Subject: Rolling tool chest for home workshops

Hello,

Our customers repair cars and bicycles in their own garages and keep tools in loose boxes. We want to offer them a rolling tool chest: a lidded top chest with drawers, on a wheeled cabinet with more drawers and a closed space below. We expect 20,000 a year, at a works cost of 75 euros or less.

Parked and shut, it must fit a bay 850 mm wide and 500 mm deep, however the wheels stand, under a shelf at 1,200 mm. Empty, it should weigh no more than 30 kg, as one driver delivers it.

Tools up to 450 mm long must lie flat: three layers of spanners and sockets, 30 mm high, and at least the same area for tools 55 mm high. A drawer carries 10 kg and must show two thirds of its depth. The closed space takes two stacked cases, each 450 x 250 x 150 mm, 20 kg together. While open, its door may stand no more than 100 mm into the gangway. One side must take 40 of our hooks, which fit 7 mm holes on a 26 mm grid.

It must stay upright with any one loaded drawer open and the rest empty. The raised lid must withstand a 50 N push at its edge. Users push with 200 N, lean on the same place with 300 N, and park it by foot on smooth concrete.

Two people must be able to lift off the loaded top chest and use it elsewhere. The cabinet's top then carries 60 kg. Both units must lock, also when apart, with one key for everything. A locked lid or drawer must resist a 200 N pull. Garages are damp, and edges that hands slide along must not cut.

The maker is a metal furniture firm with pressing, folding, rolling, tube, wire, machining and welding shops and its own coating line. Moulders, casters, extruders, platers and hardware dealers supply it.

Regards,
Purchasing, workshop range

The designer's answer:

**What the loads ask for**

Six drawers at 10 kg and 20 kg below make 80 kg of tools. With some 33 kg of chest, that is 113 kg on the floor. The cabinet alone, full and with 60 kg on top, comes to about 120 kg. If one wheel hangs free, the two next to it carry nearly all of that, about 60 kg each, so 60 kg castors are the least I can take. The top chest with 40 kg in its drawers weighs about 53 kg, or 260 N at each end when two people lift it.

The hard part is tipping. The unit is light, shallow and full of drawers that move weight forward.

**Two bodies and six drawers**

The chest must work alone, so it gets its own floor and back. It is 600 mm wide and 260 mm deep, and two M6 screws hold it on a cabinet 615 mm wide and 330 mm deep. Three shallow drawers and a deeper one go into the chest, and two long ones into the cabinet. On 95 mm high castors the stack is 1,080 mm high when shut.

The push handle goes on the right wall and the hooks on the left. There, 52 round holes lie beside the drawer slides, where an inner wall leaves 35 mm behind the sheet, so hooks can't foul a drawer.

**How far a drawer may come out**

I choose bought ball slides, 35 mm high and rated 25 kg. A 300 mm slide would fit the long drawers and show nearly everything. But a load so far forward can tip the unit, and the front castors may trail inward. With their stems inside the base, the wheels would touch the floor about 48 mm behind the cabinet's front, and even on 250 mm slides the cabinet alone would keep only about 4 Nm with one loaded drawer out. So the stems stand 40 mm further forward, 22 mm in front of the cabinet. The castor channels run out to them through notches in the base and sides; a wheel that trails forward under 60 kg bends its channel to about 50 MPa.

The wheels then touch the floor about 8 mm behind the front. The empty unit's 325 N acts some 160 mm behind that line and gives 52 Nm; the cabinet alone has 31 Nm. Two loaded long drawers on 300 mm slides would take about 42 Nm, and the cabinet alone would fall on its user.

With 250 mm slides, both together take about 30 Nm and just balance it. One alone takes 10 Nm for its load and about 5 Nm for its own shifted weight, which leaves some 37 Nm, or 16 Nm without the chest. The chest drawers get 200 mm slides.

**A door that stays out of the gangway**

To pass a 450 mm case, a side-hinged door stands at least 450 mm out, and a pair of doors 225 mm each. A flap hinged at the bottom stands out 300 mm or more. All break the 100 mm limit. A slatted shutter would pass, but it has many more pieces.

So the door swings up and slides in under the lowest drawer. It hangs on one 6 mm axle, whose two nylon rollers run in slots in the inner walls. Caps on the axle's ends, behind the walls, keep the rollers in their slots. A cross rod with a loose plastic sleeve carries it while it slides. The door is 405 mm long and goes 317 mm into the cabinet, so 88 mm stays outside.

**Locking without eight locks**

A lock on each drawer, the lid and the door would make eight. The cost target rules that out. I use two cam locks, keyed alike, and a sprung steel bar behind each stack of drawers. The open lid holds the chest's bar up, and the stowed door holds up the cabinet's. Shut the lid, or draw out the door, and the bar falls 8 mm. Each hook then ends 4 mm below its drawer's underside, through a 1.5 mm catch. Neither lid nor door pushes the bar down, so a drawer left ajar isn't bent; shut later, it lifts its hook by a 30 degree slope and latches.

The price is in use: the chest drawers open only with the lid up, and the cabinet drawers only with the door stowed.

**Holding the lid up**

Gas springs would hold it, but two stamped links and three rivets a side cost less. The lid opens to 95 degrees. By then each knee has passed 5 degrees over centre, and a finger on the lower link lies on a peg of the upper one. A 50 N push at the edge gives 13 Nm; over the stay's 33 mm lever that is 400 N. If one stay takes it all, the knee's 2.9 mm offset puts 52 N on a peg 22 mm away. The links are also cranked about 15 mm inward to pass the chest's lip, so the thrust bends them. Shared by both stays, that is about 180 MPa in a section of 12 x 3 mm; one stay alone would reach the yield of S355.

**Sheet, and how each family is made**

The 30 kg limit pushes the sheet down: 0.6 mm for drawers, 0.8 mm for panels and 1 mm for the slide walls. Each square metre of panel in 1 mm would add 1.6 kg. Stiffness comes from folds instead. Channels of 1.5 mm steel back up the thin walls behind the push handle and carry handles.

The large panels are blanked and folded on the brake, which asks for one thickness per piece and open corners. Drawer bodies run at 120,000 a year and earn progressive dies. Their fronts have one section from end to end, so they are roll formed. The pulls are extruded aluminium, crimped over the fronts' lips. Links, handle plates and handle brackets are stamped in S355. Bodies and the push handle are powder coated, and most other exposed fittings are zinc or nickel plated.

Slides, castors, cam locks, piano hinge, rollers, push-on caps, flush door pull and fasteners are bought.

**Putting it together**

The cabinet is welded from the base up: left side, slide walls, worktop, right side, back, and the castor channels last. The chest grows round its floor and back, and the lid follows on its hinge. After coating, the chest is screwed down. Stays, carry handles, locks, lock bars and springs go in next. The door's rod and axle enter through two holes in the right side. Drawers, push handle and castors finish it.

**Check against the request**

- **Bay:** met. It needs about 744 of the 850 mm in width and 484 of the 500 mm in depth with the castors at their worst, and 1,080 of the 1,200 mm in height. The raised lid reaches about 1,310 mm, so the unit must be rolled out from under the shelf.
- **Mass:** missed. I estimate 33 kg against 30. A question for the buyer: may it come as two loads, cabinet 20 kg and chest 13, with the two screws left to the customer?
- **Tool room:** met. The narrowest drawer is 505 mm wide between its hems, for 450 mm tools. Clear heights are 36 mm in the shallow drawers, for 30 mm, and at least 65 mm in the others, for 55 mm, which also have the larger area.
- **Drawer opening:** met, with about 78% of the depth showing at worst, against 67% asked, in the lower long drawer, under the pull of the one above.
- **Drawer and floor loads:** to be tested. I estimate under 4 mm of sag for both.
- **Cases:** met. The space is 540 mm wide, at least 349 mm high and 280 mm deep behind the door stops; the stack takes 450, 300 and 250 mm.
- **Door:** met once it is stowed, 88 of the 100 mm. While it is swung up or down it reaches about 370 mm out. A key left in the stowed door blocks the drawer above.
- **Hooks:** 52 places for 40 hooks, which is enough. The coat would narrow 7 mm holes to about 6.8 mm, so they are punched at 7.2 mm; the hooks' fit is to be tested.
- **Upright with one drawer out:** met by calculation, with about 37 Nm left, and 16 Nm for the cabinet alone. The chest alone has about 16 Nm from its own 13 kg, of which one loaded drawer takes some 10; two would tip it. With several out, missed: all six loaded drawers take about 56 Nm against 52 and tip the unit, and the two long ones just balance the cabinet alone. Each stack needs an interlock that lets out a single drawer; a long and a chest drawer would then take 21 of the 52 Nm. Its parts, their room beside the lock bars and their mass have to be worked out before release; the model has no interlock.
- **Lid:** the two stays together hold 50 N by calculation; to be tested. A push at a corner can bring one stay to yield, so the links must be 4 mm thick, which brings it to about 200 MPa. The push also acts 1.31 m up: 65 Nm, against 52 forwards and 37 backwards, tips an empty unit that can't roll. The empty chest alone tips too, at 28 Nm against about 16. Must they stand that empty? If the buyer says so, both need fold-out feet. The lid's finger reaches only about 5 mm under the lock bar; the tolerances between them have to be added up. Both knees must be broken by hand to shut the lid.
- **Pushing and leaning:** to be tested. With 300 N on one bracket, its upper screw sees about 470 N.
- **Foot parking:** two braked castors at the handle end; their hold is to be tested.
- **Lifting the chest:** to be tested, at 260 N on the carry handle at each end. The two screws that hold the chest lie under the deep drawer. With it only pulled open, a long angled key would have to pass through a 13 mm slit above it. So the chest's slides have release levers: this drawer comes out, the screws can be started by hand, and it goes back before the lift.
- **60 kg on the cabinet:** the front rail sees about 45 MPa; the flat sheet is to be tested. With the cabinet full as well, the castors have no margin if one wheel hangs free, and tools on the hooks come on top, so castors rated above 60 kg must replace them.
- **Locks:** one key and separate locking are met. The 200 N pull is to be tested, above all on the thin lid wall and drawer fronts. The 4 mm of hook is the least I would accept.
- **Damp:** to be tested. Blackened steel would soon rust here, so the slides and lock bars are zinc plated, and the bars' springs are wound from stainless wire. The screws and the knees' washers are ordered zinc plated too.
- **Edges:** met where hands slide. Lid, rims, drawer sides and backs and the feet of the fronts are hemmed. The backs' hems stop 15 mm short of the corners, where the plain edge lies 2.4 mm lower. The fronts' cut ends are deburred before coating.
- **Cost:** not costed, so the 75 euros aren't shown; pieces, bought parts, welding and coating have to be priced before release. Two locks, simple stays, thin sheet and shared slides serve it.

design.py (build123d, millimetres) builds the pieces and their assembly, and ends with product, the parts list, where each made piece names the folder of its shop programs. Its other words: bodies: what moves as one, the first standing still; joins: how the copies of a body hold; joints: a tree, each at 0 in the pose drawn; stops: copies that meet at the end of a range; loops: pins that close a linkage; followers: pushed along until they touch; rolls: how it runs on the floor; springs: their two ends; order: each copy with the way it comes from, and how far; show: about six seconds of the product at work; along: threaded on before the wire is fixed; carries: the load of its use; yearly: how many are made in a year; spec: the ratings, loads, sizes and flows of such a product; aside: pushed off its place meanwhile. Part 1 of 2:

FILE: design.py
"""Rolling tool chest: a lidded four-drawer chest on a two-drawer cabinet with an up-and-over door."""
from math import acos, cos, degrees, dist, radians, sin, tan

from build123d import *


# Sheet
THIN, T, LIGHT, MEDIUM, HEAVY, LINK_T = 0.6, 0.8, 1.0, 1.5, 2, 3  # drawers; panels; carriers; catches, stiffeners; fittings; stay links
B = 2 * T  # outside radius of a bend: the inside radius is one thickness
LAP, HEM = 14, 4.5  # flange for spot welds; hem on the edges that hands meet
PLUG_D, JIG_D, PLUG_IN = 6, 3, 8  # plug-weld holes; the jig's pins pass through them into the carriers' flanges
RIVET_HOLE, SCREW_HOLE = 4.3, 6.6  # 4 mm rivets, with room for the coat; M6 screws
M6_PILOT, M10_PILOT = 8, 12.5  # holes for DIN 929 weld nuts
SIDES = (-1, 1)

# Cabinet, from the middle of its lower front edge
CAB_W, CAB_D, CAB_H = 615, 330, 660
BASE_H, BASE_SEAM = 45, 4  # the base shows below the sides
WORKTOP, CAB_RAIL = 647, 35
PEG_D, PEG_PITCH, PEG_COLUMNS, PEG_ROWS, PEG_TOP = 7.2, 26, 9, 6, 590  # 7 mm holes after coating
STOP_X, STOP_W, STOP_H = 240, 20, 18
CAB_PLUGS = (430, 510, 590)

# Chest, from the middle of its lower front edge
CH_W, CH_D, CH_H, CH_Y = 600, 260, 306, 45
SILL, TRAY = 20, 252
SHOULDER, LIP = 10, 6
LID_W, LID_H, LID_OPEN = CH_W - 2 * B, 32, 95
HINGE_L, HINGE_LEAF, KNUCKLE, KNUCKLE_L = 480, 12.5, 3.4, 20
HINGE_Y = CH_D + KNUCKLE / 2 + 0.1
CH_PLUGS = (45, 130, 215)  # up the back and across the tray
CHEST_SCREWS = [(s * 200, 235) for s in SIDES]  # under the deep drawer, into the worktop

# Drawers: width, depth, height of the front, height of the slide's middle
SHALLOW, DEEP, LONG = (509, 222, 41, 20), (509, 222, 79, 32), (514, 302, 70, 44)
CH_LEVELS, CAB_LEVELS = (208, 161, 114, 24), (538, 462)
OUT = (0, 0, 0, 110, 111, 189)
MIDDLE_OUT = (0, 0, 0, 13, 27, 64)
FRONT_OVER, FRONT_WING, KICK, KICK_H = 2, 10, 4, 8  # the front stands above the sides and covers the slides; its foot flares out
GRIP_FLAT, GRIP_SLOPE, GRIP_ANGLE, PULL_T = 8, 10, 60, 1.2
PULL_GAP = 1  # the pull's hook before it is crimped
LINER_T = 2
BEHIND = 27  # room for the lock bar and the drawers' catches
SLIDE_T, SLIDE_HEIGHTS = 13.2, (35, 28, 21)  # 35 mm three-rail ball slide: it takes a room of 12.7 to 13.5, after coating
CH_SLIDE, CAB_SLIDE = 200, 250  # with both long drawers out and loaded, the weight stays inside the front wheels
RAIL_SET, RAIL_RIVET, RAIL_WINDOW = 2, 17, 37  # behind the face of the front
CARRIER_W, CARRIER_OVER = 14, 25  # flanges; wall beyond the middle of the end slide
CH_FIX, CAB_FIX = (-100, 70), (-135, 70)  # outer rails' rivets, from the carrier's middle
CH_OPEN, CAB_OPEN = SHALLOW[0] / 2 + SLIDE_T, LONG[0] / 2 + SLIDE_T  # half the openings
CH_SHUT, CAB_SHUT = CH_D - T - BEHIND - SHALLOW[1], CAB_D - T - BEHIND - LONG[1]  # fronts when shut

# Door: it hangs on one axle, whose rollers run in a track on each side
DOOR_W, DOOR_L, DOOR_T, DOOR_Z = 524, 405, 18, 437
DOOR_TAIL, DOOR_SHUT, DOOR_TRAVEL = 15, 21.5, 281  # past the axle; the axle's place at the front of the tracks
DOOR_TOP, CARRIER_FOOT = DOOR_Z + DOOR_T / 2, 412
ROD_D, ROD_HOLE, ROLLER_D, ROLLER_L, COLLAR_D, COLLAR_L, END_PLAY, CAP_GRIP = 6, 6.4, 10, 18, 16, 7, 0.4, 4.5
ROD_CHAMFER = 0.5  # leads into the push-on caps
AXLE_L = DOOR_W + 2 * (ROLLER_L + 2 * END_PLAY + CAP_GRIP)
ROD_Y, ROD_Z = DOOR_SHUT + (DOOR_T + ROLLER_D) / 2 + 1, DOOR_Z - (DOOR_T + ROLLER_D) / 2  # its sleeve rolls under the door, and backs the top of the shut one
ROD_L, SLEEVE_L = 2 * (CAB_OPEN + LIGHT + END_PLAY + CAP_GRIP), 2 * (CAB_OPEN - END_PLAY)
GUARD_Y, GUARD_Z, GUARD_L = 8, 454.5, 2 * CAB_OPEN + 8  # bars the slit over the shut door
TRACK_W, RELIEF_L, RELIEF_H, RELIEF_ANGLE = ROLLER_D + 0.6, 56, 4, 25  # at the front only, the axle rises as the door tips over the sleeve
DOOR_PULL, CUP_W, CUP_H, CUP_DEEP = 55, 86, 26, 14  # flush pull, so far from the lower edge

# Locks: 19 mm cam locks with two flats
LOCK_D, LOCK_FLATS, LOCK_L, LOCK_SQUARE = 19, 16, 16, 6
LOCK_Z = 285
DOOR_LOCK, CAM_L, CAM_W, CAM_SWING = 16, 26, 20, 8
STRIKER_Z, STRIKER_L, STRIKER_W, STRIKER_TIP, STRIKER_H = 9, 22, 20, 9, 20

# Lock bars, in distances from the back wall. A spring presses each one down to lock; the open lid and the stowed door lift them
BAR_W, BAR_PLAY, BAR_STROKE, BAR_OVER, SLOPE = 10, 0.3, 8, 2, 30
SPINE = BAR_PLAY + BAR_W
CATCH_W, CATCH_LAP, CATCH_SLOT, CATCH_END, CATCH_BAR = 24, 20, 8, SPINE + 1, 3
NOSE, NOSE_TIP, HOOK, NOSE_Z, ARM_UNDER, ARM_TOP = 16, 1, BEHIND - 1.5, 4, 9, 16  # heights above the drawer's underside, unlocked
SPRING_AT, SPRING_D, SPRING_WIRE, SPRING_L, PRONG_W = 18, 9.4, 0.8, 28, 7
PRONG_L = SPRING_L + HEAVY + BAR_STROKE + 3
GUIDE_W, GUIDE_PITCH, GUIDE_RIVET = 44, 26, 11
SPRUNG = (CH_LEVELS[-1] + ARM_TOP, CAB_LEVELS[0] + ARM_TOP)  # the hooks that bear the springs
CH_GUIDES = (SPRUNG[0] + SPRING_L + HEAVY, CH_LEVELS[0] + ARM_TOP + BAR_OVER + HEAVY)
CAB_GUIDES = (SPRUNG[1] + SPRING_L + HEAVY, DOOR_Z - DOOR_T / 2 - BAR_STROKE - 7)
DETENT_AT, DETENT_H, TOE_LEAD = 18.5, 1.2, 1.5  # the cabinet bar's foot dips into a slot in the stowed door
DETENT_W = 2 * DETENT_H / tan(radians(SLOPE))
LIFTER_W, LIFTER_L, LIFTER_Z, LIFTER_BEND = 14, 18, 2, 10  # the lid's finger, under the chest bar's beak
LIFTER_ROOT = Vector(CH_D - T - HINGE_Y, LIFTER_Z)
BEAK, NECK, NECK_W, BEAK_H = 7, 17, 8, 5


def lid_open(y, z):
    """A point of the shut lid, from its hinge, as (y, z) in the chest with the lid open."""
    return Vector(HINGE_Y, CH_H) + Vector(y, z).rotate(Axis.Z, -LID_OPEN)


# Stays, as (y, z) in the chest: each knee passes over centre, onto a peg
LINK_L, LINK_W, KNEE_D, KNEE_OVER, STAY_ANGLE = 66, 12, 16, 5, 43.5
STUD_D, STUD_H, STUD_AT = 3.8, 1.8, 22  # half-sheared peg, so far from the knee
PIVOT_PLAY, LINK_GAP, WASHER_GAP = 0.2, 0.1, 0.6
JOG, JOG_FROM, JOG_TO = 14, 12, 18  # the links are cranked past the chest's lip
UPPER_JOG = JOG + LINK_T + LINK_GAP - (CH_W - LID_W) / 2
LID_RIVET = (-71, 19)  # from the hinge, with the lid shut
_head = lid_open(*LID_RIVET)
_knee = _head - Vector(LINK_L, 0).rotate(Axis.Z, STAY_ANGLE + KNEE_OVER / 2)
_foot = _knee - Vector(LINK_L, 0).rotate(Axis.Z, STAY_ANGLE - KNEE_OVER / 2)
STAY_HEAD, KNEE, STAY_FOOT = [(p.X, p.Y) for p in (_head, _knee, _foot)]
KNEE_FOLD = KNEE_OVER + 2 * degrees(acos(dist(STAY_FOOT, (HINGE_Y + LID_RIVET[0], CH_H + LID_RIVET[1])) / (2 * LINK_L)))  # until the lid is shut

# Carry handles
BAIL_D, BAIL_X, BAIL_Z, BAIL_OFF = 6, 45, 210, 3.2
BAIL_CORNERS = [(0.5, 0), (BAIL_X, 0), (BAIL_X, -34), (0, -54), (-BAIL_X, -34), (-BAIL_X, 0), (-0.5, 0)]
BAIL_RADII = [8, 12, 30, 12, 8]
PLATE_TOP, PLATE_FOOT, BRIDGE_W = 39, -27, 76
BRIDGE_TOP, BRIDGE_ANGLE = 5, 70  # the bridge holds the wire to the wall from corner to corner, which keeps the legs under the ears
EAR_FROM, EAR_TO, EAR_H = 11, 30, 19  # the ears stop the bail square to the wall
PLATE_FOOT_W = 80  # passes through the bail
PLATE_HOLES = [(s * x, y) for s in SIDES for x, y in ((26, 24), (31, -19))]

# Push handle
TUBE_D, TUBE_WALL, HANDLE_REACH, HANDLE_Y, HANDLE_Z, TUBE_PLUG = 32, 1, 68, 22, 641, 4
TUBE_L = CAB_D - 2 * (HANDLE_Y + TUBE_PLUG)
BRACKET_Y, BRACKET_W, SADDLE = 83, 26, 11
BRACKET_FOOT, HANDLE_SCREWS = -68, (-28, -56)  # below the tube, where a driver reaches them

# A channel inside the wall behind each carry handle and each bracket
STIFFENER_W, STIFFENER_L, STIFFENER_H = 84, 130, 12
CH_STIFFENER, CAB_STIFFENER = TRAY - 3, WORKTOP - LAP - 2  # their upper ends

# Castors, 75 mm with M10 stems
CASTOR_H, CASTOR_X, CASTOR_YS, WHEEL_D, WHEEL_W = 95, 291, (-22, 312), 75, 24  # the front stems stand before the cabinet, against tipping
TRAIL, BRAKE_TRAIL, FORK_W, FORK_T, CROWN, AXLE_D = 24, 36, 34, 2, -10, 8
AXLE_Z = WHEEL_D / 2 - CASTOR_H
CHANNEL_W, CHANNEL_T = 34, 2
CHANNEL_X = CAB_W / 2 - 2 * T - CHANNEL_W / 2  # its middle

UP, DOWN = (Align.CENTER, Align.CENTER, Align.MIN), (Align.CENTER, Align.CENTER, Align.MAX)


def bent_line(points, radii):
    """Straights and tangent arcs; two arcs may meet, as in a hem."""
    at = points[0]
    for a, b, c, r in zip(points, points[1:], points[2:], radii):
        u, v = (b - a).normalized(), (c - b).normalized()
        setback = r * u.cross(v).length / (1 + u.dot(v))
        if at != b - u * setback:
            Line(at, b - u * setback)
        at = b + v * setback
        TangentArc(b - u * setback, at, tangent=u)
    Line(at, points[-1])


def fold(plane, corners, start, end, t=T, r=None):
    """Sheet bent along the corners, with the metal on their left, from start to end across the plane."""
    face, r, across = [Vector(c) for c in corners], r or t, Vector(*map(abs, plane.z_dir))
    left = [(b - a).normalized().rotate(Axis.Z, 90) for a, b in zip(face, face[1:])]
    back = [p + (m + n) * t / (1 + m.dot(n)) for p, m, n in zip(face, left[:1] + left, left + left[-1:])]
    outside = [m.cross(n).Z > 0 for m, n in zip(left, left[1:])]
    with BuildPart() as sheet:
        with BuildSketch(Plane(across * start, plane.x_dir, plane.z_dir)):
            with BuildLine():
                bent_line(face, [r + t if out else r for out in outside])
                bent_line(back, [r if out else r + t for out in outside])
                Line(face[0], back[0])
                Line(face[-1], back[-1])
            make_face()
        extrude(amount=end - start, dir=across)
    return sheet.part


def hem(plane, face, edge, inward, up, start, end):
    """The upper (up 1) or lower (-1) edge of an upright wall, turned over; the wall itself ends B short of it."""
    inner = face + inward * 3 * T
    return fold(plane, [(face, edge - up * 2 * B), (face, edge), (inner, edge), (inner, edge - up * HEM)][::-up * inward], start, end, r=T / 2)


def symmetric(half):
    """A closed outline from its upper half."""
    return [(x, -y) for x, y in half] + half[::-1]


def punch(plane, places, d):
    """Round holes through everything, square to the plane."""
    with BuildPart() as pins:
        with BuildSketch(plane):
            with Locations(*places):
                Circle(d / 2)
        extrude(amount=CAB_W, both=True)
    return pins.part


def lock_hole():
    """Cut-out of a 19 mm cam lock: after coating, 19.2 with two flats 16.2 apart."""
    with BuildSketch() as hole:
        Circle(LOCK_D / 2 + 0.2)
        Rectangle(LOCK_FLATS + 0.4, 2 * LOCK_D, mode=Mode.INTERSECT)
    return hole.sketch


def pan(w, front, back, low, top):
    """Four flanges folded down from a panel, hemmed but for the back one; the corners close to a narrow, open seam."""
    x = w / 2
    with BuildPart() as part:
        add(fold(Plane.XZ, [(x, low + B), (x, top), (-x, top), (-x, low + B)], front + B, back - B))
        add(fold(Plane.YZ, [(back, low + B), (back, top), (front, top), (front, low + B)], 2 * B - x, x - 2 * B))  # its punch passes the side hems
        with Locations((0, front + T / 2, low + B), (0, back - T / 2, low + B)):
            Box(w, T, top - low - 2 * B - T, align=UP)
        with Locations(*[(s * (x - T / 2), (front + back) / 2, low + B) for s in SIDES]):
            Box(T, back - front - B - 0.6, top - low - 2 * B - T, align=UP)
        add([hem(Plane.XZ, s * x, low, -s, -1, front + 2 * B, back - 2 * B) for s in SIDES] + [hem(Plane.YZ, front, low, 1, -1, 2 * B - x, x - 2 * B)])
    return part.part


# Cabinet


def cabinet_side():
    x, post = CAB_W / 2, CAB_OPEN
    with BuildPart() as side:
        add(fold(Plane.XY, [(post + B, 0), (x, 0), (x, CAB_D - T), (x - LAP, CAB_D - T)], BASE_SEAM, CAB_H - B))
        fillet(side.edges().group_by(Axis.Z)[-1].sort_by(Axis.X)[0], HEM)
        add([hem(Plane.XZ, x, CAB_H, -1, 1, HEM, CAB_D - HEM), hem(Plane.YZ, 0, CAB_H, 1, 1, post + 2 * B + HEM, x - HEM)])
        add(fold(Plane.XY, [(post, LAP), (post, 0), (post + LAP, 0)], BASE_H + 1, CARRIER_FOOT - 2))
        with Locations((CHANNEL_X, 0, 0)):  # the castor channel comes out here
            Box(CHANNEL_W + 0.6, 4, 2 * LAP + 1, align=UP, mode=Mode.SUBTRACT)
    return side.part


def make_cabinet_left_side():
    with BuildPart() as side:
        add(mirror(cabinet_side(), Plane.YZ, mode=Mode.PRIVATE))
        with BuildSketch(Plane.YZ.offset(-CAB_W / 2)):  # pegboard, with a slot in each top corner
            with Locations((CAB_D / 2, PEG_TOP)):
                with GridLocations(PEG_PITCH, PEG_PITCH, PEG_COLUMNS, PEG_ROWS, align=(Align.CENTER, Align.MAX)):
                    Circle(PEG_D / 2)
                with Locations(*[(s * (PEG_COLUMNS // 2 * PEG_PITCH + 3), -2) for s in SIDES]):
                    RectangleRounded(24, 12, 1)
        extrude(amount=T, mode=Mode.SUBTRACT)
    return side.part


def handle_screws():
    return [(y, HANDLE_Z + z) for y in (BRACKET_Y, CAB_D - BRACKET_Y) for z in HANDLE_SCREWS]


def make_cabinet_right_side():
    with BuildPart() as side:
        add(cabinet_side())
        add(punch(Plane.YZ, handle_screws(), SCREW_HOLE), mode=Mode.SUBTRACT)
        add(punch(Plane.YZ, [(ROD_Y, ROD_Z), (DOOR_SHUT + DOOR_TRAVEL, DOOR_Z)], ROD_D + 2), mode=Mode.SUBTRACT)  # the door's rod and axle go in here
    return side.part


def plug_holes(lines, places):
    """Over the flanges that lie inside a boxed wall, where no spot gun reaches."""
    return [(s * x, at) for s in SIDES for x in lines for at in places]


def guide_rivets(guides):
    return [(s * GUIDE_PITCH / 2, z - GUIDE_RIVET) for z in guides for s in SIDES]


def make_cabinet_back():
    x = CAB_W / 2 - LAP - 1
    with BuildPart() as back:
        with BuildSketch(Plane.XZ.offset(-CAB_D)):
            with Locations((0, (CAB_H - B + BASE_SEAM) / 2)):
                RectangleRounded(CAB_W - 2 * B, CAB_H - B - BASE_SEAM, 2)
            with Locations(*guide_rivets(CAB_GUIDES)):
                Circle(RIVET_HOLE / 2, mode=Mode.SUBTRACT)
            with Locations(*plug_holes((CAB_OPEN + PLUG_IN, CAB_W / 2 - PLUG_IN), CAB_PLUGS)):
                Circle(PLUG_D / 2, mode=Mode.SUBTRACT)
        extrude(amount=T)
        add(hem(Plane.YZ, CAB_D, CAB_H, -1, 1, -x, x))
    return back.part


def make_worktop():
    x, y, low, rail = CAB_W / 2 - T, CAB_D - T, WORKTOP - LAP, WORKTOP - CAB_RAIL
    with BuildPart() as top:
        add(fold(Plane.XZ, [(x, low), (x, WORKTOP), (-x, WORKTOP), (-x, low)], T + B, y - B))
        add(fold(Plane.YZ, [(y, low), (y, WORKTOP), (CAB_D / 2, WORKTOP)], LAP - x, x - LAP))
        add(fold(Plane.YZ, [(CAB_D / 2, WORKTOP), (T, WORKTOP), (T, rail), (LAP, rail)], B - x, x - B))
        add(punch(Plane((0, CH_Y, WORKTOP)), CHEST_SCREWS, M6_PILOT), mode=Mode.SUBTRACT)
    return top.part


def make_base():
    x, y = CAB_W / 2 - T, CAB_D - T
    with BuildPart() as base:
        add(fold(Plane.XZ, [(x, 0), (x, BASE_H), (-x, BASE_H), (-x, 0)], T + B, y - B))
        add(fold(Plane.YZ, [(y, BASE_H - 20), (y, BASE_H), (CAB_D / 2, BASE_H)], LAP - x, x - LAP))
        add(fold(Plane.YZ, [(CAB_D / 2, BASE_H), (T, BASE_H), (T, 0)], B - x, x - B))
        with BuildSketch(Plane.XY.offset(BASE_H)):
            with Locations((CAM_SWING, DOOR_SHUT - DOOR_T / 2 + LOCK_L + HEAVY / 2)):  # takes the door lock's cam
                RectangleRounded(44, 5, 1)
            with Locations(*[(s * CAB_OPEN, 120) for s in SIDES]):
                Circle(4)
        extrude(amount=-T, mode=Mode.SUBTRACT)
        with Locations(*[(s * CHANNEL_X, 0, 0) for s in SIDES]):  # the castor channels come out here
            Box(CHANNEL_W + 0.6, 4, 2 * LAP + 1, align=UP, mode=Mode.SUBTRACT)
    return base.part


def make_door_stop():
    with BuildPart() as stop:
        add(fold(Plane.YZ, [(0, STOP_H), (0, 0), (STOP_H, 0)], -STOP_W / 2, STOP_W / 2, HEAVY))
        fillet(stop.edges().filter_by(Axis.Y).group_by(Axis.Z)[-1], 3)
    return stop.part


def make_right_castor_channel():
    """Its front end runs out through the base, to the front castor."""
    x, top = CAB_W / 2 - 2 * T - CASTOR_X, BASE_H - T
    inner = x - CHANNEL_W
    with BuildPart() as arm:
        add(fold(Plane.XZ, [(inner, 2 * LAP), (inner, 0), (x, 0), (x, 2 * LAP)], CASTOR_YS[0] - 15, 3, CHANNEL_T))
        fillet(arm.edges().filter_by(Axis.X).group_by(Axis.Z)[-1].sort_by(Axis.Y)[:2], 12)
    with BuildPart() as channel:
        add(fold(Plane.XZ, [(inner - LAP, top - CHANNEL_T), (inner, top - CHANNEL_T), (inner, 0), (x, 0), (x, 2 * LAP)], 3, CAB_D - 3, CHANNEL_T))
        add(arm.part)
        add(punch(Plane.XY, [(0, y) for y in CASTOR_YS], M10_PILOT), mode=Mode.SUBTRACT)
    return channel.part


def make_left_castor_channel():
    return mirror(make_right_castor_channel(), Plane.YZ)


def carrier(depth, low, top, rivets, plugs):
    """Inner wall between post and back."""
    y, bend = depth / 2 - T, 2 * LIGHT
    with BuildPart() as wall:
        add(fold(Plane.XY, [(CARRIER_W, y), (0, y), (0, -y), (CARRIER_W, -y)], low, top - bend, LIGHT))
        add(fold(Plane.XZ, [(CARRIER_W, top), (0, top), (0, top - LAP)], bend - y, y - bend, LIGHT))
        add(punch(Plane.YZ, rivets, RIVET_HOLE), mode=Mode.SUBTRACT)
        add(punch(Plane.XZ, [(PLUG_IN, z) for z in plugs[::2]], JIG_D), mode=Mode.SUBTRACT)
    return wall.part


def make_cabinet_right_carrier():
    with BuildPart() as wall:
        add(carrier(CAB_D, CARRIER_FOOT, CAB_LEVELS[0] + LONG[3] + CARRIER_OVER, [(y, z + LONG[3]) for z in CAB_LEVELS for y in CAB_FIX], CAB_PLUGS))
        with BuildSketch(Plane.YZ.shift_origin((0, -CAB_D / 2, 0))):  # the door's track, and the rods' holes
            with Locations((DOOR_SHUT + DOOR_TRAVEL / 2, DOOR_Z)):
                SlotOverall(DOOR_TRAVEL + ROLLER_D, TRACK_W)
            with Locations((DOOR_SHUT + 4 + RELIEF_L / 2, DOOR_Z + (TRACK_W + RELIEF_H) / 2)):
                Trapezoid(RELIEF_L, RELIEF_H, RELIEF_ANGLE)
            with Locations((ROD_Y, ROD_Z), (GUARD_Y, GUARD_Z)):
                Circle(ROD_HOLE / 2)
        extrude(amount=LIGHT, mode=Mode.SUBTRACT)
    return wall.part


def make_cabinet_left_carrier():
    return mirror(make_cabinet_right_carrier(), Plane.YZ)


def make_rod(length):
    with BuildPart() as rod:
        Cylinder(ROD_D / 2, length)
        chamfer(rod.edges().filter_by(GeomType.CIRCLE), ROD_CHAMFER)
    return rod.part


def make_door_sleeve():
    return ring(ROLLER_D, ROD_HOLE, SLEEVE_L)

def make_door():
    edge = DOOR_TAIL - DOOR_L
    with BuildPart() as door:
        add(pan(DOOR_W, edge, DOOR_TAIL, -DOOR_T / 2, DOOR_T / 2))
        add(punch(Plane.YZ, [(0, 0)], ROD_HOLE), mode=Mode.SUBTRACT)
        with BuildSketch(Plane.XY.offset(DOOR_T / 2)):
            with Locations((0, edge + DOOR_LOCK)):
                add(lock_hole())
            with Locations((0, edge + DOOR_PULL)):
                RectangleRounded(CUP_W + 0.4, CUP_H + 0.4, 3)
            with Locations((0, CAB_D - T - DETENT_AT - DOOR_SHUT - DOOR_TRAVEL)):  # takes the lock bar's foot
                RectangleRounded(CATCH_SLOT, DETENT_W + 0.4, 1)
        extrude(amount=-T, mode=Mode.SUBTRACT)
        with Locations((CAM_SWING, edge, -DOOR_T / 2)):  # notch for the cam
            Box(48, 4 * B, 2 * HEM + 1, mode=Mode.SUBTRACT)
    return door.part


# Chest


def make_chest_right_side():
    x, y = CH_W / 2, CH_D - T
    with BuildPart() as side:
        add(fold(Plane.XY, [(CH_OPEN + B, 0), (x, 0), (x, CH_D / 2)], 0, CH_H - B))
        add(fold(Plane.XY, [(x, B), (x, y), (x - LAP, y)], 2 * B, CH_H - B))
        add(fold(Plane.XZ, [(x, 0), (x, CH_H), (x - SHOULDER, CH_H), (x - SHOULDER, CH_H + LIP - B)], B, y - B))
        add(hem(Plane.XZ, x - SHOULDER, CH_H + LIP, -1, 1, SHOULDER + 2 * B, y - B))
        with Locations((x - SHOULDER, 0, CH_H)):  # the lip starts behind the lid's front edge
            Box(B, 2 * SHOULDER, 2 * LIP, mode=Mode.SUBTRACT)
        add(punch(Plane.YZ, [STAY_FOOT] + [(CH_D / 2 + u, BAIL_Z + v) for u, v in PLATE_HOLES], RIVET_HOLE), mode=Mode.SUBTRACT)
    return side.part


def make_chest_left_side():
    return mirror(make_chest_right_side(), Plane.YZ)

def make_chest_shell():
    """Back, floor and front sill in one."""
    x = CH_W / 2 - T
    with BuildPart() as shell:
        add(fold(Plane.YZ, [(LAP, SILL), (T, SILL), (T, 0), (CH_D, 0), (CH_D, CH_H - 1)], B - x, x - B))
        add(fold(Plane.XZ, [(-x, LAP), (-x, 0), (x, 0), (x, LAP)], T + 2 * B, CH_D - 2 * B))
        add(punch(Plane.XZ, guide_rivets(CH_GUIDES), RIVET_HOLE), mode=Mode.SUBTRACT)
        add(punch(Plane.XZ, plug_holes((CH_OPEN + PLUG_IN, CH_W / 2 - PLUG_IN), CH_PLUGS), PLUG_D), mode=Mode.SUBTRACT)
        add(punch(Plane.XY, CHEST_SCREWS, SCREW_HOLE), mode=Mode.SUBTRACT)
    return shell.part


def make_tray():
    x, y, rim = CH_W / 2 - T, CH_D - T, CH_W / 2 - SHOULDER - B
    with BuildPart() as tray:
        add(fold(Plane.XZ, [(-x, TRAY + LAP), (-x, TRAY), (x, TRAY), (x, TRAY + LAP)], T + B, y - B))
        add(fold(Plane.YZ, [(T, CH_H - B), (T, TRAY), (CH_D / 2, TRAY)], B - x, x - B))
        add(fold(Plane.YZ, [(SHOULDER, CH_H + LIP - B), (SHOULDER, CH_H), (T, CH_H), (T, TRAY + LAP)], -rim, rim))
        add(hem(Plane.YZ, SHOULDER, CH_H + LIP, 1, 1, -rim, rim))
        for start, end in ((LAP - x, -LAP), (LAP, x - LAP)):
            add(fold(Plane.YZ, [(CH_D / 2, TRAY), (y, TRAY), (y, TRAY + LAP)], start, end))
        with Locations((0, y, TRAY)):  # the lock bar goes in here
            Box(HEAVY + 2, 2 * (BEHIND + NECK - 3), LAP, mode=Mode.SUBTRACT)
        add(punch(Plane.XY, plug_holes([CH_OPEN + PLUG_IN], CH_PLUGS), PLUG_D), mode=Mode.SUBTRACT)
        with BuildSketch(Plane.XZ):
            with Locations((0, LOCK_Z)):
                add(lock_hole())
        extrude(amount=-B, mode=Mode.SUBTRACT)
    return tray.part


def make_chest_carrier():  # one piece serves both sides
    heights = [z + size[3] for z, size in zip(CH_LEVELS, [SHALLOW] * 3 + [DEEP])]
    return carrier(CH_D, heights[-1] - CARRIER_OVER, TRAY, [(s * y, z) for s in SIDES for z in heights for y in CH_FIX], CH_PLUGS)


def make_lid():
    with BuildPart() as lid:
        add(pan(LID_W, -HINGE_Y, CH_D - HINGE_Y, 0, LID_H))
        add(punch(Plane.YZ, [LID_RIVET], RIVET_HOLE), mode=Mode.SUBTRACT)
    return lid.part


def make_striker():
    """Takes the hook cam, at the lid's front."""
    with BuildPart() as striker:
        add(fold(Plane.XZ, [(0, STRIKER_H), (0, 0), (STRIKER_L, 0)], -STRIKER_W / 2, STRIKER_W / 2, HEAVY))
        with BuildSketch():
            Polygon(symmetric([(0, STRIKER_W / 2), (3 * HEAVY, STRIKER_W / 2), (STRIKER_L, STRIKER_TIP / 2)]), align=None)
            fillet(vertices().group_by(Axis.X)[-1], 3)
        extrude(amount=STRIKER_H, mode=Mode.INTERSECT)
    return striker.part


def lifter_tip():
    return LIFTER_ROOT + Vector(0, -LIFTER_L).rotate(Axis.Z, -LIFTER_BEND)


def make_bar_lifter():  # hangs down inside the chest's back while the lid is shut
    return fold(Plane.YZ, [lifter_tip(), LIFTER_ROOT, LIFTER_ROOT + (0, LAP + 4)], -LIFTER_W / 2, LIFTER_W / 2, HEAVY)


def link(jog, knee):
    """A cranked stay link with its two eyes, and a shape of its own about the knee."""
    with BuildPart() as part:
        add(fold(Plane.XZ, [(-LINK_W, 0), (JOG_FROM, 0), (JOG_TO, jog), (2 * LINK_L, jog)], -LINK_W, LINK_W, LINK_T))
        with BuildSketch():
            with Locations((LINK_L / 2, 0)):
                SlotCenterToCenter(LINK_L, LINK_W)
            with Locations((LINK_L, 0)):
                Circle(KNEE_D / 2)
                add(knee)
        extrude(amount=2 * JOG, mode=Mode.INTERSECT)
        add(punch(Plane.XY, [(0, 0), (LINK_L, 0)], RIVET_HOLE), mode=Mode.SUBTRACT)
    return part.part


def make_upper_link():
    with BuildSketch() as land:  # keeps the peg two thicknesses from the edges
        with Locations((-STUD_AT / 2, 0)):
            SlotCenterToCenter(STUD_AT, KNEE_D)
    with BuildPart() as part:
        add(link(UPPER_JOG, land.sketch))
        with Locations((LINK_L - STUD_AT, 0, UPPER_JOG + LINK_T)):
            Cylinder(STUD_D / 2, LINK_T + STUD_H, align=DOWN)
            Cylinder(STUD_D / 2, STUD_H, align=DOWN, mode=Mode.SUBTRACT)
    return part.part


def make_left_lower_link():
    """Its finger runs on past the knee and lands on the upper link's peg."""
    face, tip = STUD_AT * sin(radians(KNEE_OVER)) + STUD_D / 2, STUD_AT + STUD_D
    with BuildSketch() as finger:
        Polygon((0, -KNEE_D / 2 + 1), (STUD_AT - STUD_D, face), (tip, face), (tip, face + 2 * LINK_T), (0, KNEE_D / 2), align=None)
        fillet(vertices().group_by(Axis.X)[-1], 2)
    return link(JOG, finger.sketch)


def make_right_lower_link():
    return mirror(make_left_lower_link(), Plane.XZ)


def make_handle_plate():
    top, rise, x, foot = BRIDGE_TOP / 2, 2 * BAIL_OFF, BAIL_X + HEAVY / 2, PLATE_FOOT_W / 2
    root = top + rise / tan(radians(BRIDGE_ANGLE))
    with BuildPart() as ears:
        add(fold(Plane.XZ, [(-x, EAR_H), (-x, 0), (x, 0), (x, EAR_H)], 0, EAR_TO, HEAVY))
        with BuildSketch(Plane.YZ):
            Polygon((EAR_FROM, 0), (EAR_TO, 0), (EAR_TO, 6), (8, EAR_H), (BAIL_D / 2, EAR_H), (BAIL_D / 2, 11), (EAR_FROM, 6), align=None)
            fillet(vertices().filter_by(lambda v: v.Y > 10), 2)
        extrude(amount=x, both=True, mode=Mode.INTERSECT)
    with BuildPart() as plate:
        add(fold(Plane.YZ, [(PLATE_FOOT, 0), (-root, 0), (-top, rise), (top, rise), (root, 0), (PLATE_TOP, 0)], -x, x, HEAVY))
        with BuildSketch():
            with BuildLine():
                half = [(BRIDGE_W / 2, EAR_TO), (BRIDGE_W / 2, -8), (foot, -12), (foot, PLATE_FOOT)]
                Polyline(half + [(-u, v) for u, v in reversed(half)])
                ThreePointArc(half[0], (0, PLATE_TOP), (-BRIDGE_W / 2, EAR_TO))
            make_face()
            fillet(vertices().filter_by(lambda v: abs(v.X) > BRIDGE_W / 2 + 1), 4)
        extrude(amount=2 * rise, mode=Mode.INTERSECT)
        add(ears.part)
        add(punch(Plane.XY, PLATE_HOLES, RIVET_HOLE), mode=Mode.SUBTRACT)
    return plate.part


def make_stiffener():  # from the middle of its upper end; it has the holes of both handles
    x = STIFFENER_W / 2
    with BuildPart() as channel:
        add(fold(Plane.XZ, [(-x, STIFFENER_H), (-x, 0), (x, 0), (x, STIFFENER_H)], -STIFFENER_L, 0, MEDIUM))
        add(punch(Plane.XY, [(u, BAIL_Z + v - CH_STIFFENER) for u, v in PLATE_HOLES], RIVET_HOLE), mode=Mode.SUBTRACT)
        add(punch(Plane.XY, [(0, HANDLE_Z + z - CAB_STIFFENER) for z in HANDLE_SCREWS], M6_PILOT), mode=Mode.SUBTRACT)
    return channel.part


def make_bail():
    with BuildPart() as bail:
        with BuildLine() as path:
            FilletPolyline(BAIL_CORNERS, radius=BAIL_RADII)
        with BuildSketch(Plane.YZ.offset(BAIL_CORNERS[0][0])):
            Circle(BAIL_D / 2)
        sweep(path=path.wire())
    return bail.part


# Drawers, from the middle of the lower front edge


def make_drawer_body(size):
    w, d, h, slide = size
    x, top, t, clear = w / 2, h - FRONT_OVER, THIN, 4 * THIN
    with BuildPart() as side:  # hemmed edge, and tabs that are spot welded to front and back
        add(fold(Plane.XZ, [(x, top / 2), (x, top), (x - 3 * t, top), (x - 3 * t, top - 6)], 2 * clear, d - 2 * clear, t, t / 2))
        add(fold(Plane.XY, [(x - LAP, t), (x, t), (x, d - t - 0.1), (x - LAP, d - t - 0.1)], clear, top - clear, t))
    with BuildPart() as body:
        add(fold(Plane.XZ, [(-x, top / 2), (-x, 0), (x, 0), (x, top / 2)], 3 * t, d - clear, t))
        add(fold(Plane.YZ, [(t, KICK_H + 10), (t, 0), (d / 2, 0)], LAP + 1 - x, x - LAP - 1, t))
        add(fold(Plane.YZ, [(d / 2, 0), (d, 0), (d, top - clear)], 2 * t - x, x - 2 * t, t))
        add(fold(Plane.YZ, [(d, top / 2), (d, top), (d - 3 * t, top), (d - 3 * t, top - 6)], LAP + 1 - x, x - LAP - 1, t, t / 2))  # hemmed between the sides' tabs
        add([side.part, side.part.mirror(Plane.YZ)])
        add(punch(Plane.YZ, [(y, slide) for y in rail_rivets(size)], RIVET_HOLE), mode=Mode.SUBTRACT)
        if size == LONG:
            add(punch(Plane.YZ, [(RAIL_WINDOW, slide - 14)], 7), mode=Mode.SUBTRACT)
    return body.part


def make_drawer_catch():  # lies under the floor and stands out behind the drawer, whose back is at y = 0
    reach = BEHIND - CATCH_END
    with BuildPart() as catch:
        with BuildSketch():
            with Locations((0, (reach - CATCH_LAP) / 2)):
                RectangleRounded(CATCH_W, reach + CATCH_LAP, 3)
            with Locations((0, (reach - CATCH_BAR) / 2)):
                RectangleRounded(CATCH_SLOT, reach - CATCH_BAR, 1, mode=Mode.SUBTRACT)
        extrude(amount=-MEDIUM)
    return catch.part


def slide_length(size):
    return CAB_SLIDE if size == LONG else CH_SLIDE


def rail_rivets(size):
    return RAIL_RIVET, slide_length(size) - 35


def grip_line(h):
    a = radians(GRIP_ANGLE)
    return [(-GRIP_FLAT - GRIP_SLOPE * cos(a), h - GRIP_SLOPE * sin(a)), (-GRIP_FLAT, h)]


def make_drawer_front(size):
    x, h = size[0] / 2 + FRONT_WING, size[2]
    foot, bend = Vector(THIN - KICK, 0), Vector(THIN, KICK_H)
    up = (bend - foot).normalized()
    turn, under = foot + up * 1.1, Vector(up.Y, -up.X) * (2 * THIN)  # the foot's edge is turned up behind it
    return fold(Plane.YZ, [turn + under + up * 3.5, turn + under, turn, bend, (THIN, h), *grip_line(h)[::-1]], -x, x, THIN)


def make_pull(size, gap=THIN):
    """Slides onto the coated lip of the front with its hook open, and is crimped round the lip's edge."""
    tip, knee = map(Vector, grip_line(0))
    down, x = (tip - knee).normalized(), size[0] / 2 + FRONT_WING
    turn, under = tip + down * gap / 2, Vector(-down.Y, down.X) * gap
    return fold(Plane.YZ, [turn + under - down * (4 - gap), turn + under, turn, knee, (0, 0)], -x, x, PULL_T, gap / 2)


def make_liner(size):  # EVA foam
    with BuildPart() as liner:
        with BuildSketch():
            RectangleRounded(size[0] - 5, size[1] - 6, 4)
        extrude(amount=LINER_T)
    return liner.part


# Locks


def lock_bar(levels, low, top, seat):
    """Spine, hooks and the spring's prong, in (distance from the back wall, height); drawn unlocked. A drawer that is shut late lifts the hook by its slope."""
    lead = NOSE_Z + (HOOK - NOSE - NOSE_TIP) * tan(radians(SLOPE))
    with BuildSketch() as bar:
        Polygon((BAR_PLAY, low), (SPINE, low), (SPINE, top), (BAR_PLAY, top), align=None)
        with Locations(*[(0, z) for z in levels]):
            Polygon((SPINE, ARM_UNDER), (NOSE, ARM_UNDER), (NOSE, NOSE_Z), (NOSE + NOSE_TIP, NOSE_Z), (HOOK, lead), (HOOK, ARM_TOP), (SPINE, ARM_TOP), align=None)
        with Locations((SPRING_AT, seat + PRONG_L / 2)):
            Rectangle(PRONG_W, PRONG_L)
    return bar.sketch


def make_chest_lock_bar():  # hidden, but for the beak that stands a little above the lip while the lid is open
    tip = lifter_tip() + Vector(-HEAVY, 0).rotate(Axis.Z, -LIFTER_BEND)
    beak, shoulder, crook, front = lid_open(tip.X, tip.Y).Y, CH_GUIDES[1] + BAR_STROKE, CH_H - LIFTER_L - 4, NECK + NECK_W
    with BuildPart() as bar:
        with BuildSketch():
            add(lock_bar(CH_LEVELS, CH_LEVELS[-1] + ARM_UNDER, crook, SPRUNG[0]))
            # The head lands on the upper guide; its beak lies on the lid's finger
            Polygon((SPINE, shoulder), (front, shoulder), (front, beak), (NECK + 3, beak + BEAK_H), (BEAK, beak + BEAK_H), (BEAK, beak), (NECK, beak), (NECK, crook), (SPINE, crook), align=None)
        extrude(amount=HEAVY)
    return bar.part


def make_cabinet_lock_bar():
    guide, lug, rise = CAB_GUIDES[1], 4, DETENT_H + BAR_STROKE + TOE_LEAD
    dip, toe = DOOR_TOP - DETENT_H, DETENT_AT + rise / tan(radians(SLOPE))
    low = guide - HEAVY - BAR_OVER - lug
    with BuildPart() as bar:
        with BuildSketch():
            add(lock_bar(CAB_LEVELS, low, SPRUNG[1] + PRONG_L, SPRUNG[1]))
            # Foot: the door lifts it by the ramp, and is held home by its point
            Polygon((SPINE, DOOR_TOP), (DETENT_AT - DETENT_W / 2, DOOR_TOP), (DETENT_AT, dip), (toe, dip + rise), (toe, dip + rise + 2), (SPINE, dip + rise + 2), align=None)
            with Locations((SPINE, low), (SPINE, guide + BAR_STROKE)):  # stops, on either side of the lower guide
                Rectangle(lug, lug, align=Align.MIN)
        extrude(amount=HEAVY)
    return bar.part


def make_bar_guide():
    slot = HEAVY + 0.5
    with BuildPart() as guide:
        add(fold(Plane.YZ, [(0, -GUIDE_RIVET - 8), (0, 0), (-HOOK, 0)], -GUIDE_W / 2, GUIDE_W / 2, HEAVY))
        Box(slot, 2 * (SPINE + BAR_PLAY), GUIDE_W, mode=Mode.SUBTRACT)
        with Locations((0, -SPRING_AT)):  # for the spring's prong
            Box(slot, PRONG_W + 1, 4 * HEAVY, mode=Mode.SUBTRACT)
        add(punch(Plane.XZ, guide_rivets([0]), RIVET_HOLE), mode=Mode.SUBTRACT)
    return guide.part


def make_hook_cam():
    inner = CH_H + STRIKER_Z + HEAVY - LOCK_Z + 1.5
    with BuildPart() as cam:
        with BuildSketch():  # unlocked; a quarter turn brings the hook over the striker
            Circle(inner + 7)
            Circle(inner, mode=Mode.SUBTRACT)
            Polygon((0, 0), (50, -30), (50, 12), align=None, mode=Mode.INTERSECT)
            with Locations(Rot(Z=-25)):
                with Locations((inner / 2 + 1, 0)):
                    SlotCenterToCenter(inner + 2, 9)
            Circle(CAM_W / 2)
            Rectangle(LOCK_SQUARE + 0.2, LOCK_SQUARE + 0.2, mode=Mode.SUBTRACT)
        extrude(amount=HEAVY)
    return cam.part


def make_door_cam():
    with BuildPart() as cam:
        with BuildSketch():
            with Locations(((CAM_L - CAM_W / 2) / 2, 0)):
                RectangleRounded(CAM_L + CAM_W / 2, CAM_W, 6)
            Rectangle(LOCK_SQUARE + 0.2, LOCK_SQUARE + 0.2, mode=Mode.SUBTRACT)
        extrude(amount=HEAVY)
    return cam.part


# Push handle


def make_handle_bracket():
    """A channel with its web on the cabinet and a saddle for the tube in each cheek; the tube lies along y at z = 0."""
    y = BRACKET_W / 2
    with BuildPart() as bracket:
        add(fold(Plane.XY, [(HANDLE_REACH, y), (0, y), (0, -y), (HANDLE_REACH, -y)], BRACKET_FOOT, SADDLE, HEAVY))
        with BuildSketch(Plane.XZ):
            Polygon((0, BRACKET_FOOT), (4 * HEAVY, BRACKET_FOOT), (HANDLE_REACH - SADDLE + 2, -SADDLE), (HANDLE_REACH - SADDLE + 2, SADDLE), (0, SADDLE), align=None)
            with Locations((HANDLE_REACH, 0)):
                Circle(TUBE_D / 2, mode=Mode.SUBTRACT)
        extrude(amount=BRACKET_W, both=True, mode=Mode.INTERSECT)
        add(punch(Plane.YZ, [(0, z) for z in HANDLE_SCREWS], SCREW_HOLE), mode=Mode.SUBTRACT)
    return bracket.part


def ring(outer, bore, length):
    with BuildPart() as part:
        Cylinder(outer / 2, length, align=UP)
        Hole(bore / 2)
    return part.part


def make_handle_tube():
    return ring(TUBE_D, TUBE_D - 2 * TUBE_WALL, TUBE_L)


def make_spring():
    return ring(SPRING_D, SPRING_D - 2 * SPRING_WIRE, SPRING_L)


# Bought parts


def make_rail(length, k, holes=()):
    """Outer (0), middle (1) or inner (2) rail of a ball slide; z runs from the carrier to the drawer."""
    y, (web, edge) = SLIDE_HEIGHTS[k] / 2, [(0, 10.9), (3.4, 11.3), (SLIDE_T, 5.2)][k]
    way, ball_z = (1, 1, -1)[k], 7.6
    with BuildPart() as rail:
        add(fold(Plane.YZ, [(-way * y, edge), (-way * y, web), (way * y, web), (way * y, edge)], RAIL_SET + k / 2, RAIL_SET + length - k, LIGHT, 0.5))
        for race in [(0,), (0, 1), (1,)][k]:
            with BuildSketch(Plane.YZ.offset(RAIL_SET + k / 2)):
                with Locations(*[(s * (SLIDE_HEIGHTS[race] + SLIDE_HEIGHTS[race + 1] - 2 * LIGHT) / 4, ball_z) for s in SIDES]):
                    Circle(1.6 if k == 1 else 1.65)
            extrude(amount=length - 3 if k == 1 else length, mode=Mode.ADD if k == 1 else Mode.SUBTRACT)
        add(punch(Plane.XY, [(x, 0) for x in holes], 10 if k == 1 else RIVET_HOLE), mode=Mode.SUBTRACT)
        if k == 2:
            with Locations((RAIL_WINDOW, 0, web), (length / 2, 0, web)):
                Box(8, 9, 4, mode=Mode.SUBTRACT)
    return rail.part


def make_rivet(grip, head=8, tail=3.5):
    """4 mm rivet as set."""
    with BuildPart() as rivet:
        Cylinder(head / 2, 1.3, align=UP)
        fillet(rivet.edges().group_by(Axis.Z)[-1], 1.2)
        Cylinder(2, grip, align=DOWN)
        with Locations((0, 0, -grip)):
            Cylinder(3, tail, align=DOWN)
        fillet(rivet.edges().group_by(Axis.Z)[0], 0.8)
    return rivet.part


def make_nut(flats, d, h, pilot=0):
    with BuildPart() as nut:
        with BuildSketch():
            RegularPolygon(flats / 2, 6, major_radius=False)
        extrude(amount=h)
        if pilot:
            Cylinder(pilot / 2 - 0.1, 0.5, align=DOWN)
        Hole(d / 2)
    return nut.part


def make_screw(d, length, head, high):
    with BuildPart() as screw:
        Cylinder(head / 2, high, align=UP)
        fillet(screw.edges().group_by(Axis.Z)[-1], 0.7 * high)
        Cylinder(d / 2, length, align=DOWN)
        with BuildSketch(Plane.XY.offset(high)):
            RegularPolygon(d / 3, 6, major_radius=False)
        extrude(amount=-0.6 * high, mode=Mode.SUBTRACT)
    return screw.part

def make_door_roller():
    with BuildPart() as roller:
        Cylinder(COLLAR_D / 2, COLLAR_L, align=UP)
        Cylinder(ROLLER_D / 2, ROLLER_L, align=UP)
        Hole(ROD_D / 2 + 0.1)
    return roller.part


def make_axle_cap():
    with BuildPart() as cap:
        Cylinder(7.5, 7, align=UP)
        fillet(cap.edges().group_by(Axis.Z)[-1], 4.5)
        Cylinder((ROD_D - 0.09) / 2, 5.8, align=UP, mode=Mode.SUBTRACT)
    return cap.part


def make_door_pull():
    """A cup with a rim, a lip for the fingertips and a barb along each long wall."""
    with BuildPart() as pull:
        with BuildSketch():
            RectangleRounded(CUP_W + 10, CUP_H + 10, 6)
        extrude(amount=1.5)
        with BuildSketch():
            RectangleRounded(CUP_W, CUP_H, 3)
        extrude(amount=-CUP_DEEP)
        with BuildSketch(Plane.YZ):
            Polygon((-CUP_H / 2, -4), (CUP_H / 2, -4), (CUP_H / 2 + 0.7, -T - 0.1), (-CUP_H / 2 - 0.7, -T - 0.1), align=None)
        extrude(amount=CUP_W / 4, both=True)
        with BuildSketch():
            RectangleRounded(CUP_W - 3, CUP_H - 3, 1.5)
        extrude(amount=1.5 - CUP_DEEP, mode=Mode.SUBTRACT)
        with BuildSketch():
            with Locations((0, -2.5)):
                RectangleRounded(CUP_W - 3, CUP_H - 8, 1.5)
        extrude(amount=1.5, mode=Mode.SUBTRACT)
    return pull.part


def make_tube_plug():
    with BuildPart() as plug:
        Cylinder(TUBE_D / 2, TUBE_PLUG, align=UP)
        fillet(plug.edges().group_by(Axis.Z)[-1], 1.5)
        Cylinder(TUBE_D / 2 - TUBE_WALL, 13, align=DOWN)
        Cylinder(TUBE_D / 2 - TUBE_WALL - 2, 13, align=DOWN, mode=Mode.SUBTRACT)
    return plug.part


def make_hinge_leaf(way):
    """Piano hinge, open flat along x: the lower leaf (-1) carries the pin."""
    with BuildPart() as leaf:
        with Locations((0, CH_D - HINGE_Y + T / 2, way * HINGE_LEAF / 2)):
            Box(HINGE_L, T, HINGE_LEAF)
        Cylinder(KNUCKLE / 2, HINGE_L, rotation=(0, 90, 0))
        with Locations((way * KNUCKLE_L / 2, 0)):
            with GridLocations(2 * KNUCKLE_L, 0, HINGE_L // (2 * KNUCKLE_L), 1):
                Box(KNUCKLE_L + 0.2, KNUCKLE + 1, KNUCKLE + 0.6, mode=Mode.SUBTRACT)
        Cylinder(0.9 if way < 0 else 0.93, HINGE_L, rotation=(0, 90, 0), mode=Mode.ADD if way < 0 else Mode.SUBTRACT)
    return leaf.part

def make_lock_barrel():
    with BuildPart() as barrel:
        Cylinder(LOCK_D / 2, LOCK_L - 0.2, align=DOWN)
        Box(LOCK_FLATS, LOCK_D, 2 * LOCK_L, mode=Mode.INTERSECT)
        Cylinder(11.5, 2.5, align=UP)
        chamfer(barrel.edges().group_by(Axis.Z)[-1], 1)
        Hole(6.55)
    return barrel.part


def make_lock_plug():
    with BuildPart() as plug:
        with Locations((0, 0, -LOCK_L)):
            Cylinder(6.5, LOCK_L + 2.5, align=UP)
            Box(LOCK_SQUARE, LOCK_SQUARE, HEAVY - 0.1, align=DOWN)
            Cylinder(2, 12, mode=Mode.SUBTRACT)
        Box(2.3, 7.8, 18, mode=Mode.SUBTRACT)  # keyway
    return plug.part


def make_key():
    with BuildPart() as key:
        with BuildSketch():
            Circle(11)
            Rectangle(30, 7.5, align=(Align.MIN, Align.CENTER))
            with Locations((-6, 0)):
                Circle(2.5, mode=Mode.SUBTRACT)
        extrude(amount=2)
    return key.part


def make_castor_stem(braked):
    with BuildPart() as stem:
        Cylinder(5, 15, align=UP)
        Cylinder(5, FORK_T + 0.2 - CROWN, align=DOWN)
        with BuildSketch():
            RegularPolygon(9.5, 6, major_radius=False)
        extrude(amount=CROWN + 0.1)
        with Locations((0, 0, CROWN + 0.1)):
            Cylinder(18 if braked else 12, 5 if braked else 1.5, align=UP)  # ball race or thrust washer
        with Locations((0, 0, CROWN - FORK_T - 0.1)):
            Cylinder(8, 2, align=DOWN)
    return stem.part


def make_castor_fork(braked):
    trail, y = (BRAKE_TRAIL if braked else TRAIL), FORK_W / 2
    leg = [(-8, 0), (26, -68), (48, -68), (22, 0)] if braked else [(-17, 0), (-17, -38), (8, -64), (36, -69), (36, -50), (20, -42), (20, 0)]
    with BuildPart() as fork:
        add(fold(Plane.YZ, [(y, -CASTOR_H), (y, CROWN), (-y, CROWN), (-y, -CASTOR_H)], -FORK_W, 2 * FORK_W, FORK_T))
        with BuildSketch(Plane.XZ):
            Polygon(leg, align=None)
            if not braked:
                fillet(vertices().filter_by(lambda v: v.X < 10 and v.Y < 0), 35)
            fillet(vertices().filter_by(lambda v: v.X >= 20 and v.Y < -25), 8)
        extrude(amount=FORK_W, both=True, mode=Mode.INTERSECT)
        if braked:  # round crown, cupped
            with Locations((0, 0, CROWN)):
                Cylinder(20, 9, align=DOWN)
            with Locations((0, 0, CROWN - FORK_T)):
                Cylinder(14, 9, align=DOWN, mode=Mode.SUBTRACT)
        add(punch(Plane.XY, [(0, 0)], 10.2), mode=Mode.SUBTRACT)
        with Locations(Location((trail, 0, AXLE_Z), (90, 0, 0))):  # riveted axle
            Cylinder(AXLE_D / 2, FORK_W + 4)
            with Locations((0, 0, y + (FORK_T + 0.2) * braked)):
                Cylinder(6, 1.5, align=UP)
                Cylinder(AXLE_D / 2, 3, align=DOWN)
    return fork.part


def make_wheel():
    r, y, hub = WHEEL_D / 2, WHEEL_W / 2, FORK_W / 2 - FORK_T - 0.2
    half = [(AXLE_D / 2 + 0.1, hub), (9, hub), (10, y - 5), (21, y - 5), (23, y - 1), (27, y - 1), (28, y), (r, y)]
    with BuildPart() as wheel:
        with BuildSketch():
            Polygon(symmetric(half), align=None)
            fillet(vertices().group_by(Axis.X)[-1], 5)
        revolve(axis=Axis.Y)
    return wheel.part


def make_pedal():
    with BuildPart() as pedal:
        with BuildSketch(Plane.XZ):
            Polygon((-32, 9), (-30, 0), (-10, -11), (10, -11), (30, 0), (32, 9), align=None)
            fillet(vertices().group_by(Axis.Y)[0], 20)
            Circle(AXLE_D / 2 + 0.1, mode=Mode.SUBTRACT)
        extrude(amount=FORK_T)
        with Locations(*[(s * 24, -6, 8) for s in SIDES]):  # treads
            Box(16, 12, FORK_T)
    return pedal.part


# Where things stand
CAB = Pos(0, 0, CASTOR_H)
CHEST = CAB * Pos(0, CH_Y, WORKTOP)
HINGE = CHEST * Pos(0, HINGE_Y, CH_H)
LID = HINGE * Rot(X=-LID_OPEN)
DOOR = CAB * Pos(0, DOOR_SHUT + DOOR_TRAVEL, DOOR_Z)
SIZES = [SHALLOW] * 3 + [DEEP] + [LONG] * 2
SHUT = [CHEST * Pos(0, CH_SHUT, z) for z in CH_LEVELS] + [CAB * Pos(0, CAB_SHUT, z) for z in CAB_LEVELS]
DRAWERS = [Pos(0, -out, 0) * place for place, out in zip(SHUT, OUT)]
CH_HOLES = [CH_D / 2 + y - CH_SHUT for y in CH_FIX]
CAB_HOLES = [CAB_D / 2 + y - CAB_SHUT for y in CAB_FIX]


def facing(origin, z_dir, x_dir=(0, 1, 0)):
    return Location(Plane(origin, x_dir, z_dir))


def both_ends(place, x):
    return [place * facing((s * x, 0, 0), (s, 0, 0)) for s in SIDES]


def rails(outs):
    """Left and right rail of each drawer, drawn out so far."""
    return [place * facing((s * (size[0] / 2 + SLIDE_T), -out, size[3]), (-s, 0, 0)) for place, size, out in zip(SHUT, SIZES, outs) for s in SIDES]


def stay(x, at, toward=(0, 0)):
    """A link or rivet in the plane x of each side, facing inward."""
    return [CHEST * facing((s * x, *at), (-s, 0, 0), (0, toward[0] - at[0], toward[1] - at[1])) for s in SIDES]


OUTER_RAILS, MIDDLE_RAILS, INNER_RAILS = rails([0] * 6), rails(MIDDLE_OUT), rails(OUT)
LOCKS = [CHEST * facing((0, T, LOCK_Z), (0, -1, 0), (1, 0, 0)), DOOR * Pos(0, DOOR_TAIL - DOOR_L + DOOR_LOCK, DOOR_T / 2)]
BACKS = [CHEST * Pos(0, CH_D - T, 0), CAB * Pos(0, CAB_D - T, 0)]
BARS = [back * facing((HEAVY / 2, 0, 0), (-1, 0, 0), (0, -1, 0)) for back in BACKS]
SPRINGS = [back * Pos(0, -SPRING_AT, z) for back, z in zip(BACKS, SPRUNG)]
ROD = CAB * Pos(0, ROD_Y, ROD_Z)
PLATES = [CHEST * facing((s * CH_W / 2, CH_D / 2, BAIL_Z), (s, 0, 0), (0, s, 0)) for s in SIDES]
BRACKETS = [CAB * Pos(CAB_W / 2, y, HANDLE_Z) for y in (BRACKET_Y, CAB_D - BRACKET_Y)]
STIFFENERS = [CHEST * facing((s * (CH_W / 2 - T), CH_D / 2, CH_STIFFENER), (-s, 0, 0), (0, -s, 0)) for s in SIDES]
STIFFENERS += [CAB * facing((CAB_W / 2 - T, y, CAB_STIFFENER), (-1, 0, 0), (0, -1, 0)) for y in (BRACKET_Y, CAB_D - BRACKET_Y)]
TUBE = CAB * Pos(CAB_W / 2 + HANDLE_REACH, CAB_D / 2, HANDLE_Z)
CASTORS = [CAB * Pos(s * CASTOR_X, y, 0) for s in SIDES for y in CASTOR_YS]
AXLES = [place * Pos(trail, 0, AXLE_Z) for place, trail in zip(CASTORS, (TRAIL, TRAIL, BRAKE_TRAIL, BRAKE_TRAIL))]
LOWER_X, UPPER_X = CH_W / 2 - T - PIVOT_PLAY, LID_W / 2 - T - PIVOT_PLAY
KNEE_X, KNEE_GRIP = LOWER_X - JOG, 2 * LINK_T + LINK_GAP + WASHER_GAP

if __name__ == "__main__":
    def each(part, places):
        return [place * part for place in places]

    pivot, m6_nut, m6_screw = make_rivet(T + PIVOT_PLAY + LINK_T, 7, 1), make_nut(11, 6, 5, M6_PILOT), make_screw(6, 12, 10.5, 3.3)
    pulls = [place * Pos(0, 0, size[2]) for place, size in zip(DRAWERS, SIZES)]
    liners = [place * Pos(0, size[1] / 2, THIN) for place, size in zip(DRAWERS, SIZES)]
    assembly = Compound(children=[
        CAB * make_base(),  # Base-1
        *each(make_door_stop(), [CAB * Pos(s * STOP_X, DOOR_SHUT + DOOR_T / 2, BASE_H) for s in SIDES]),  # Door stop
        CAB * Pos(-CASTOR_X, 0, 0) * make_left_castor_channel(),  # Left castor channel-1
        CAB * Pos(CASTOR_X, 0, 0) * make_right_castor_channel(),  # Right castor channel-1
        *each(make_nut(17, 10, 8, M10_PILOT), [place * Pos(0, 0, CHANNEL_T) * Rot(Z=30) for place in CASTORS]),  # Castor nut
        CAB * make_cabinet_left_side(),  # Cabinet left side-1
        CAB * make_cabinet_right_side(),  # Cabinet right side-1
        *each(make_stiffener(), STIFFENERS),  # Stiffener
        *each(m6_nut, [CAB * facing((CAB_W / 2 - T - MEDIUM, *at), (-1, 0, 0)) for at in handle_screws()]),  # Handle nut
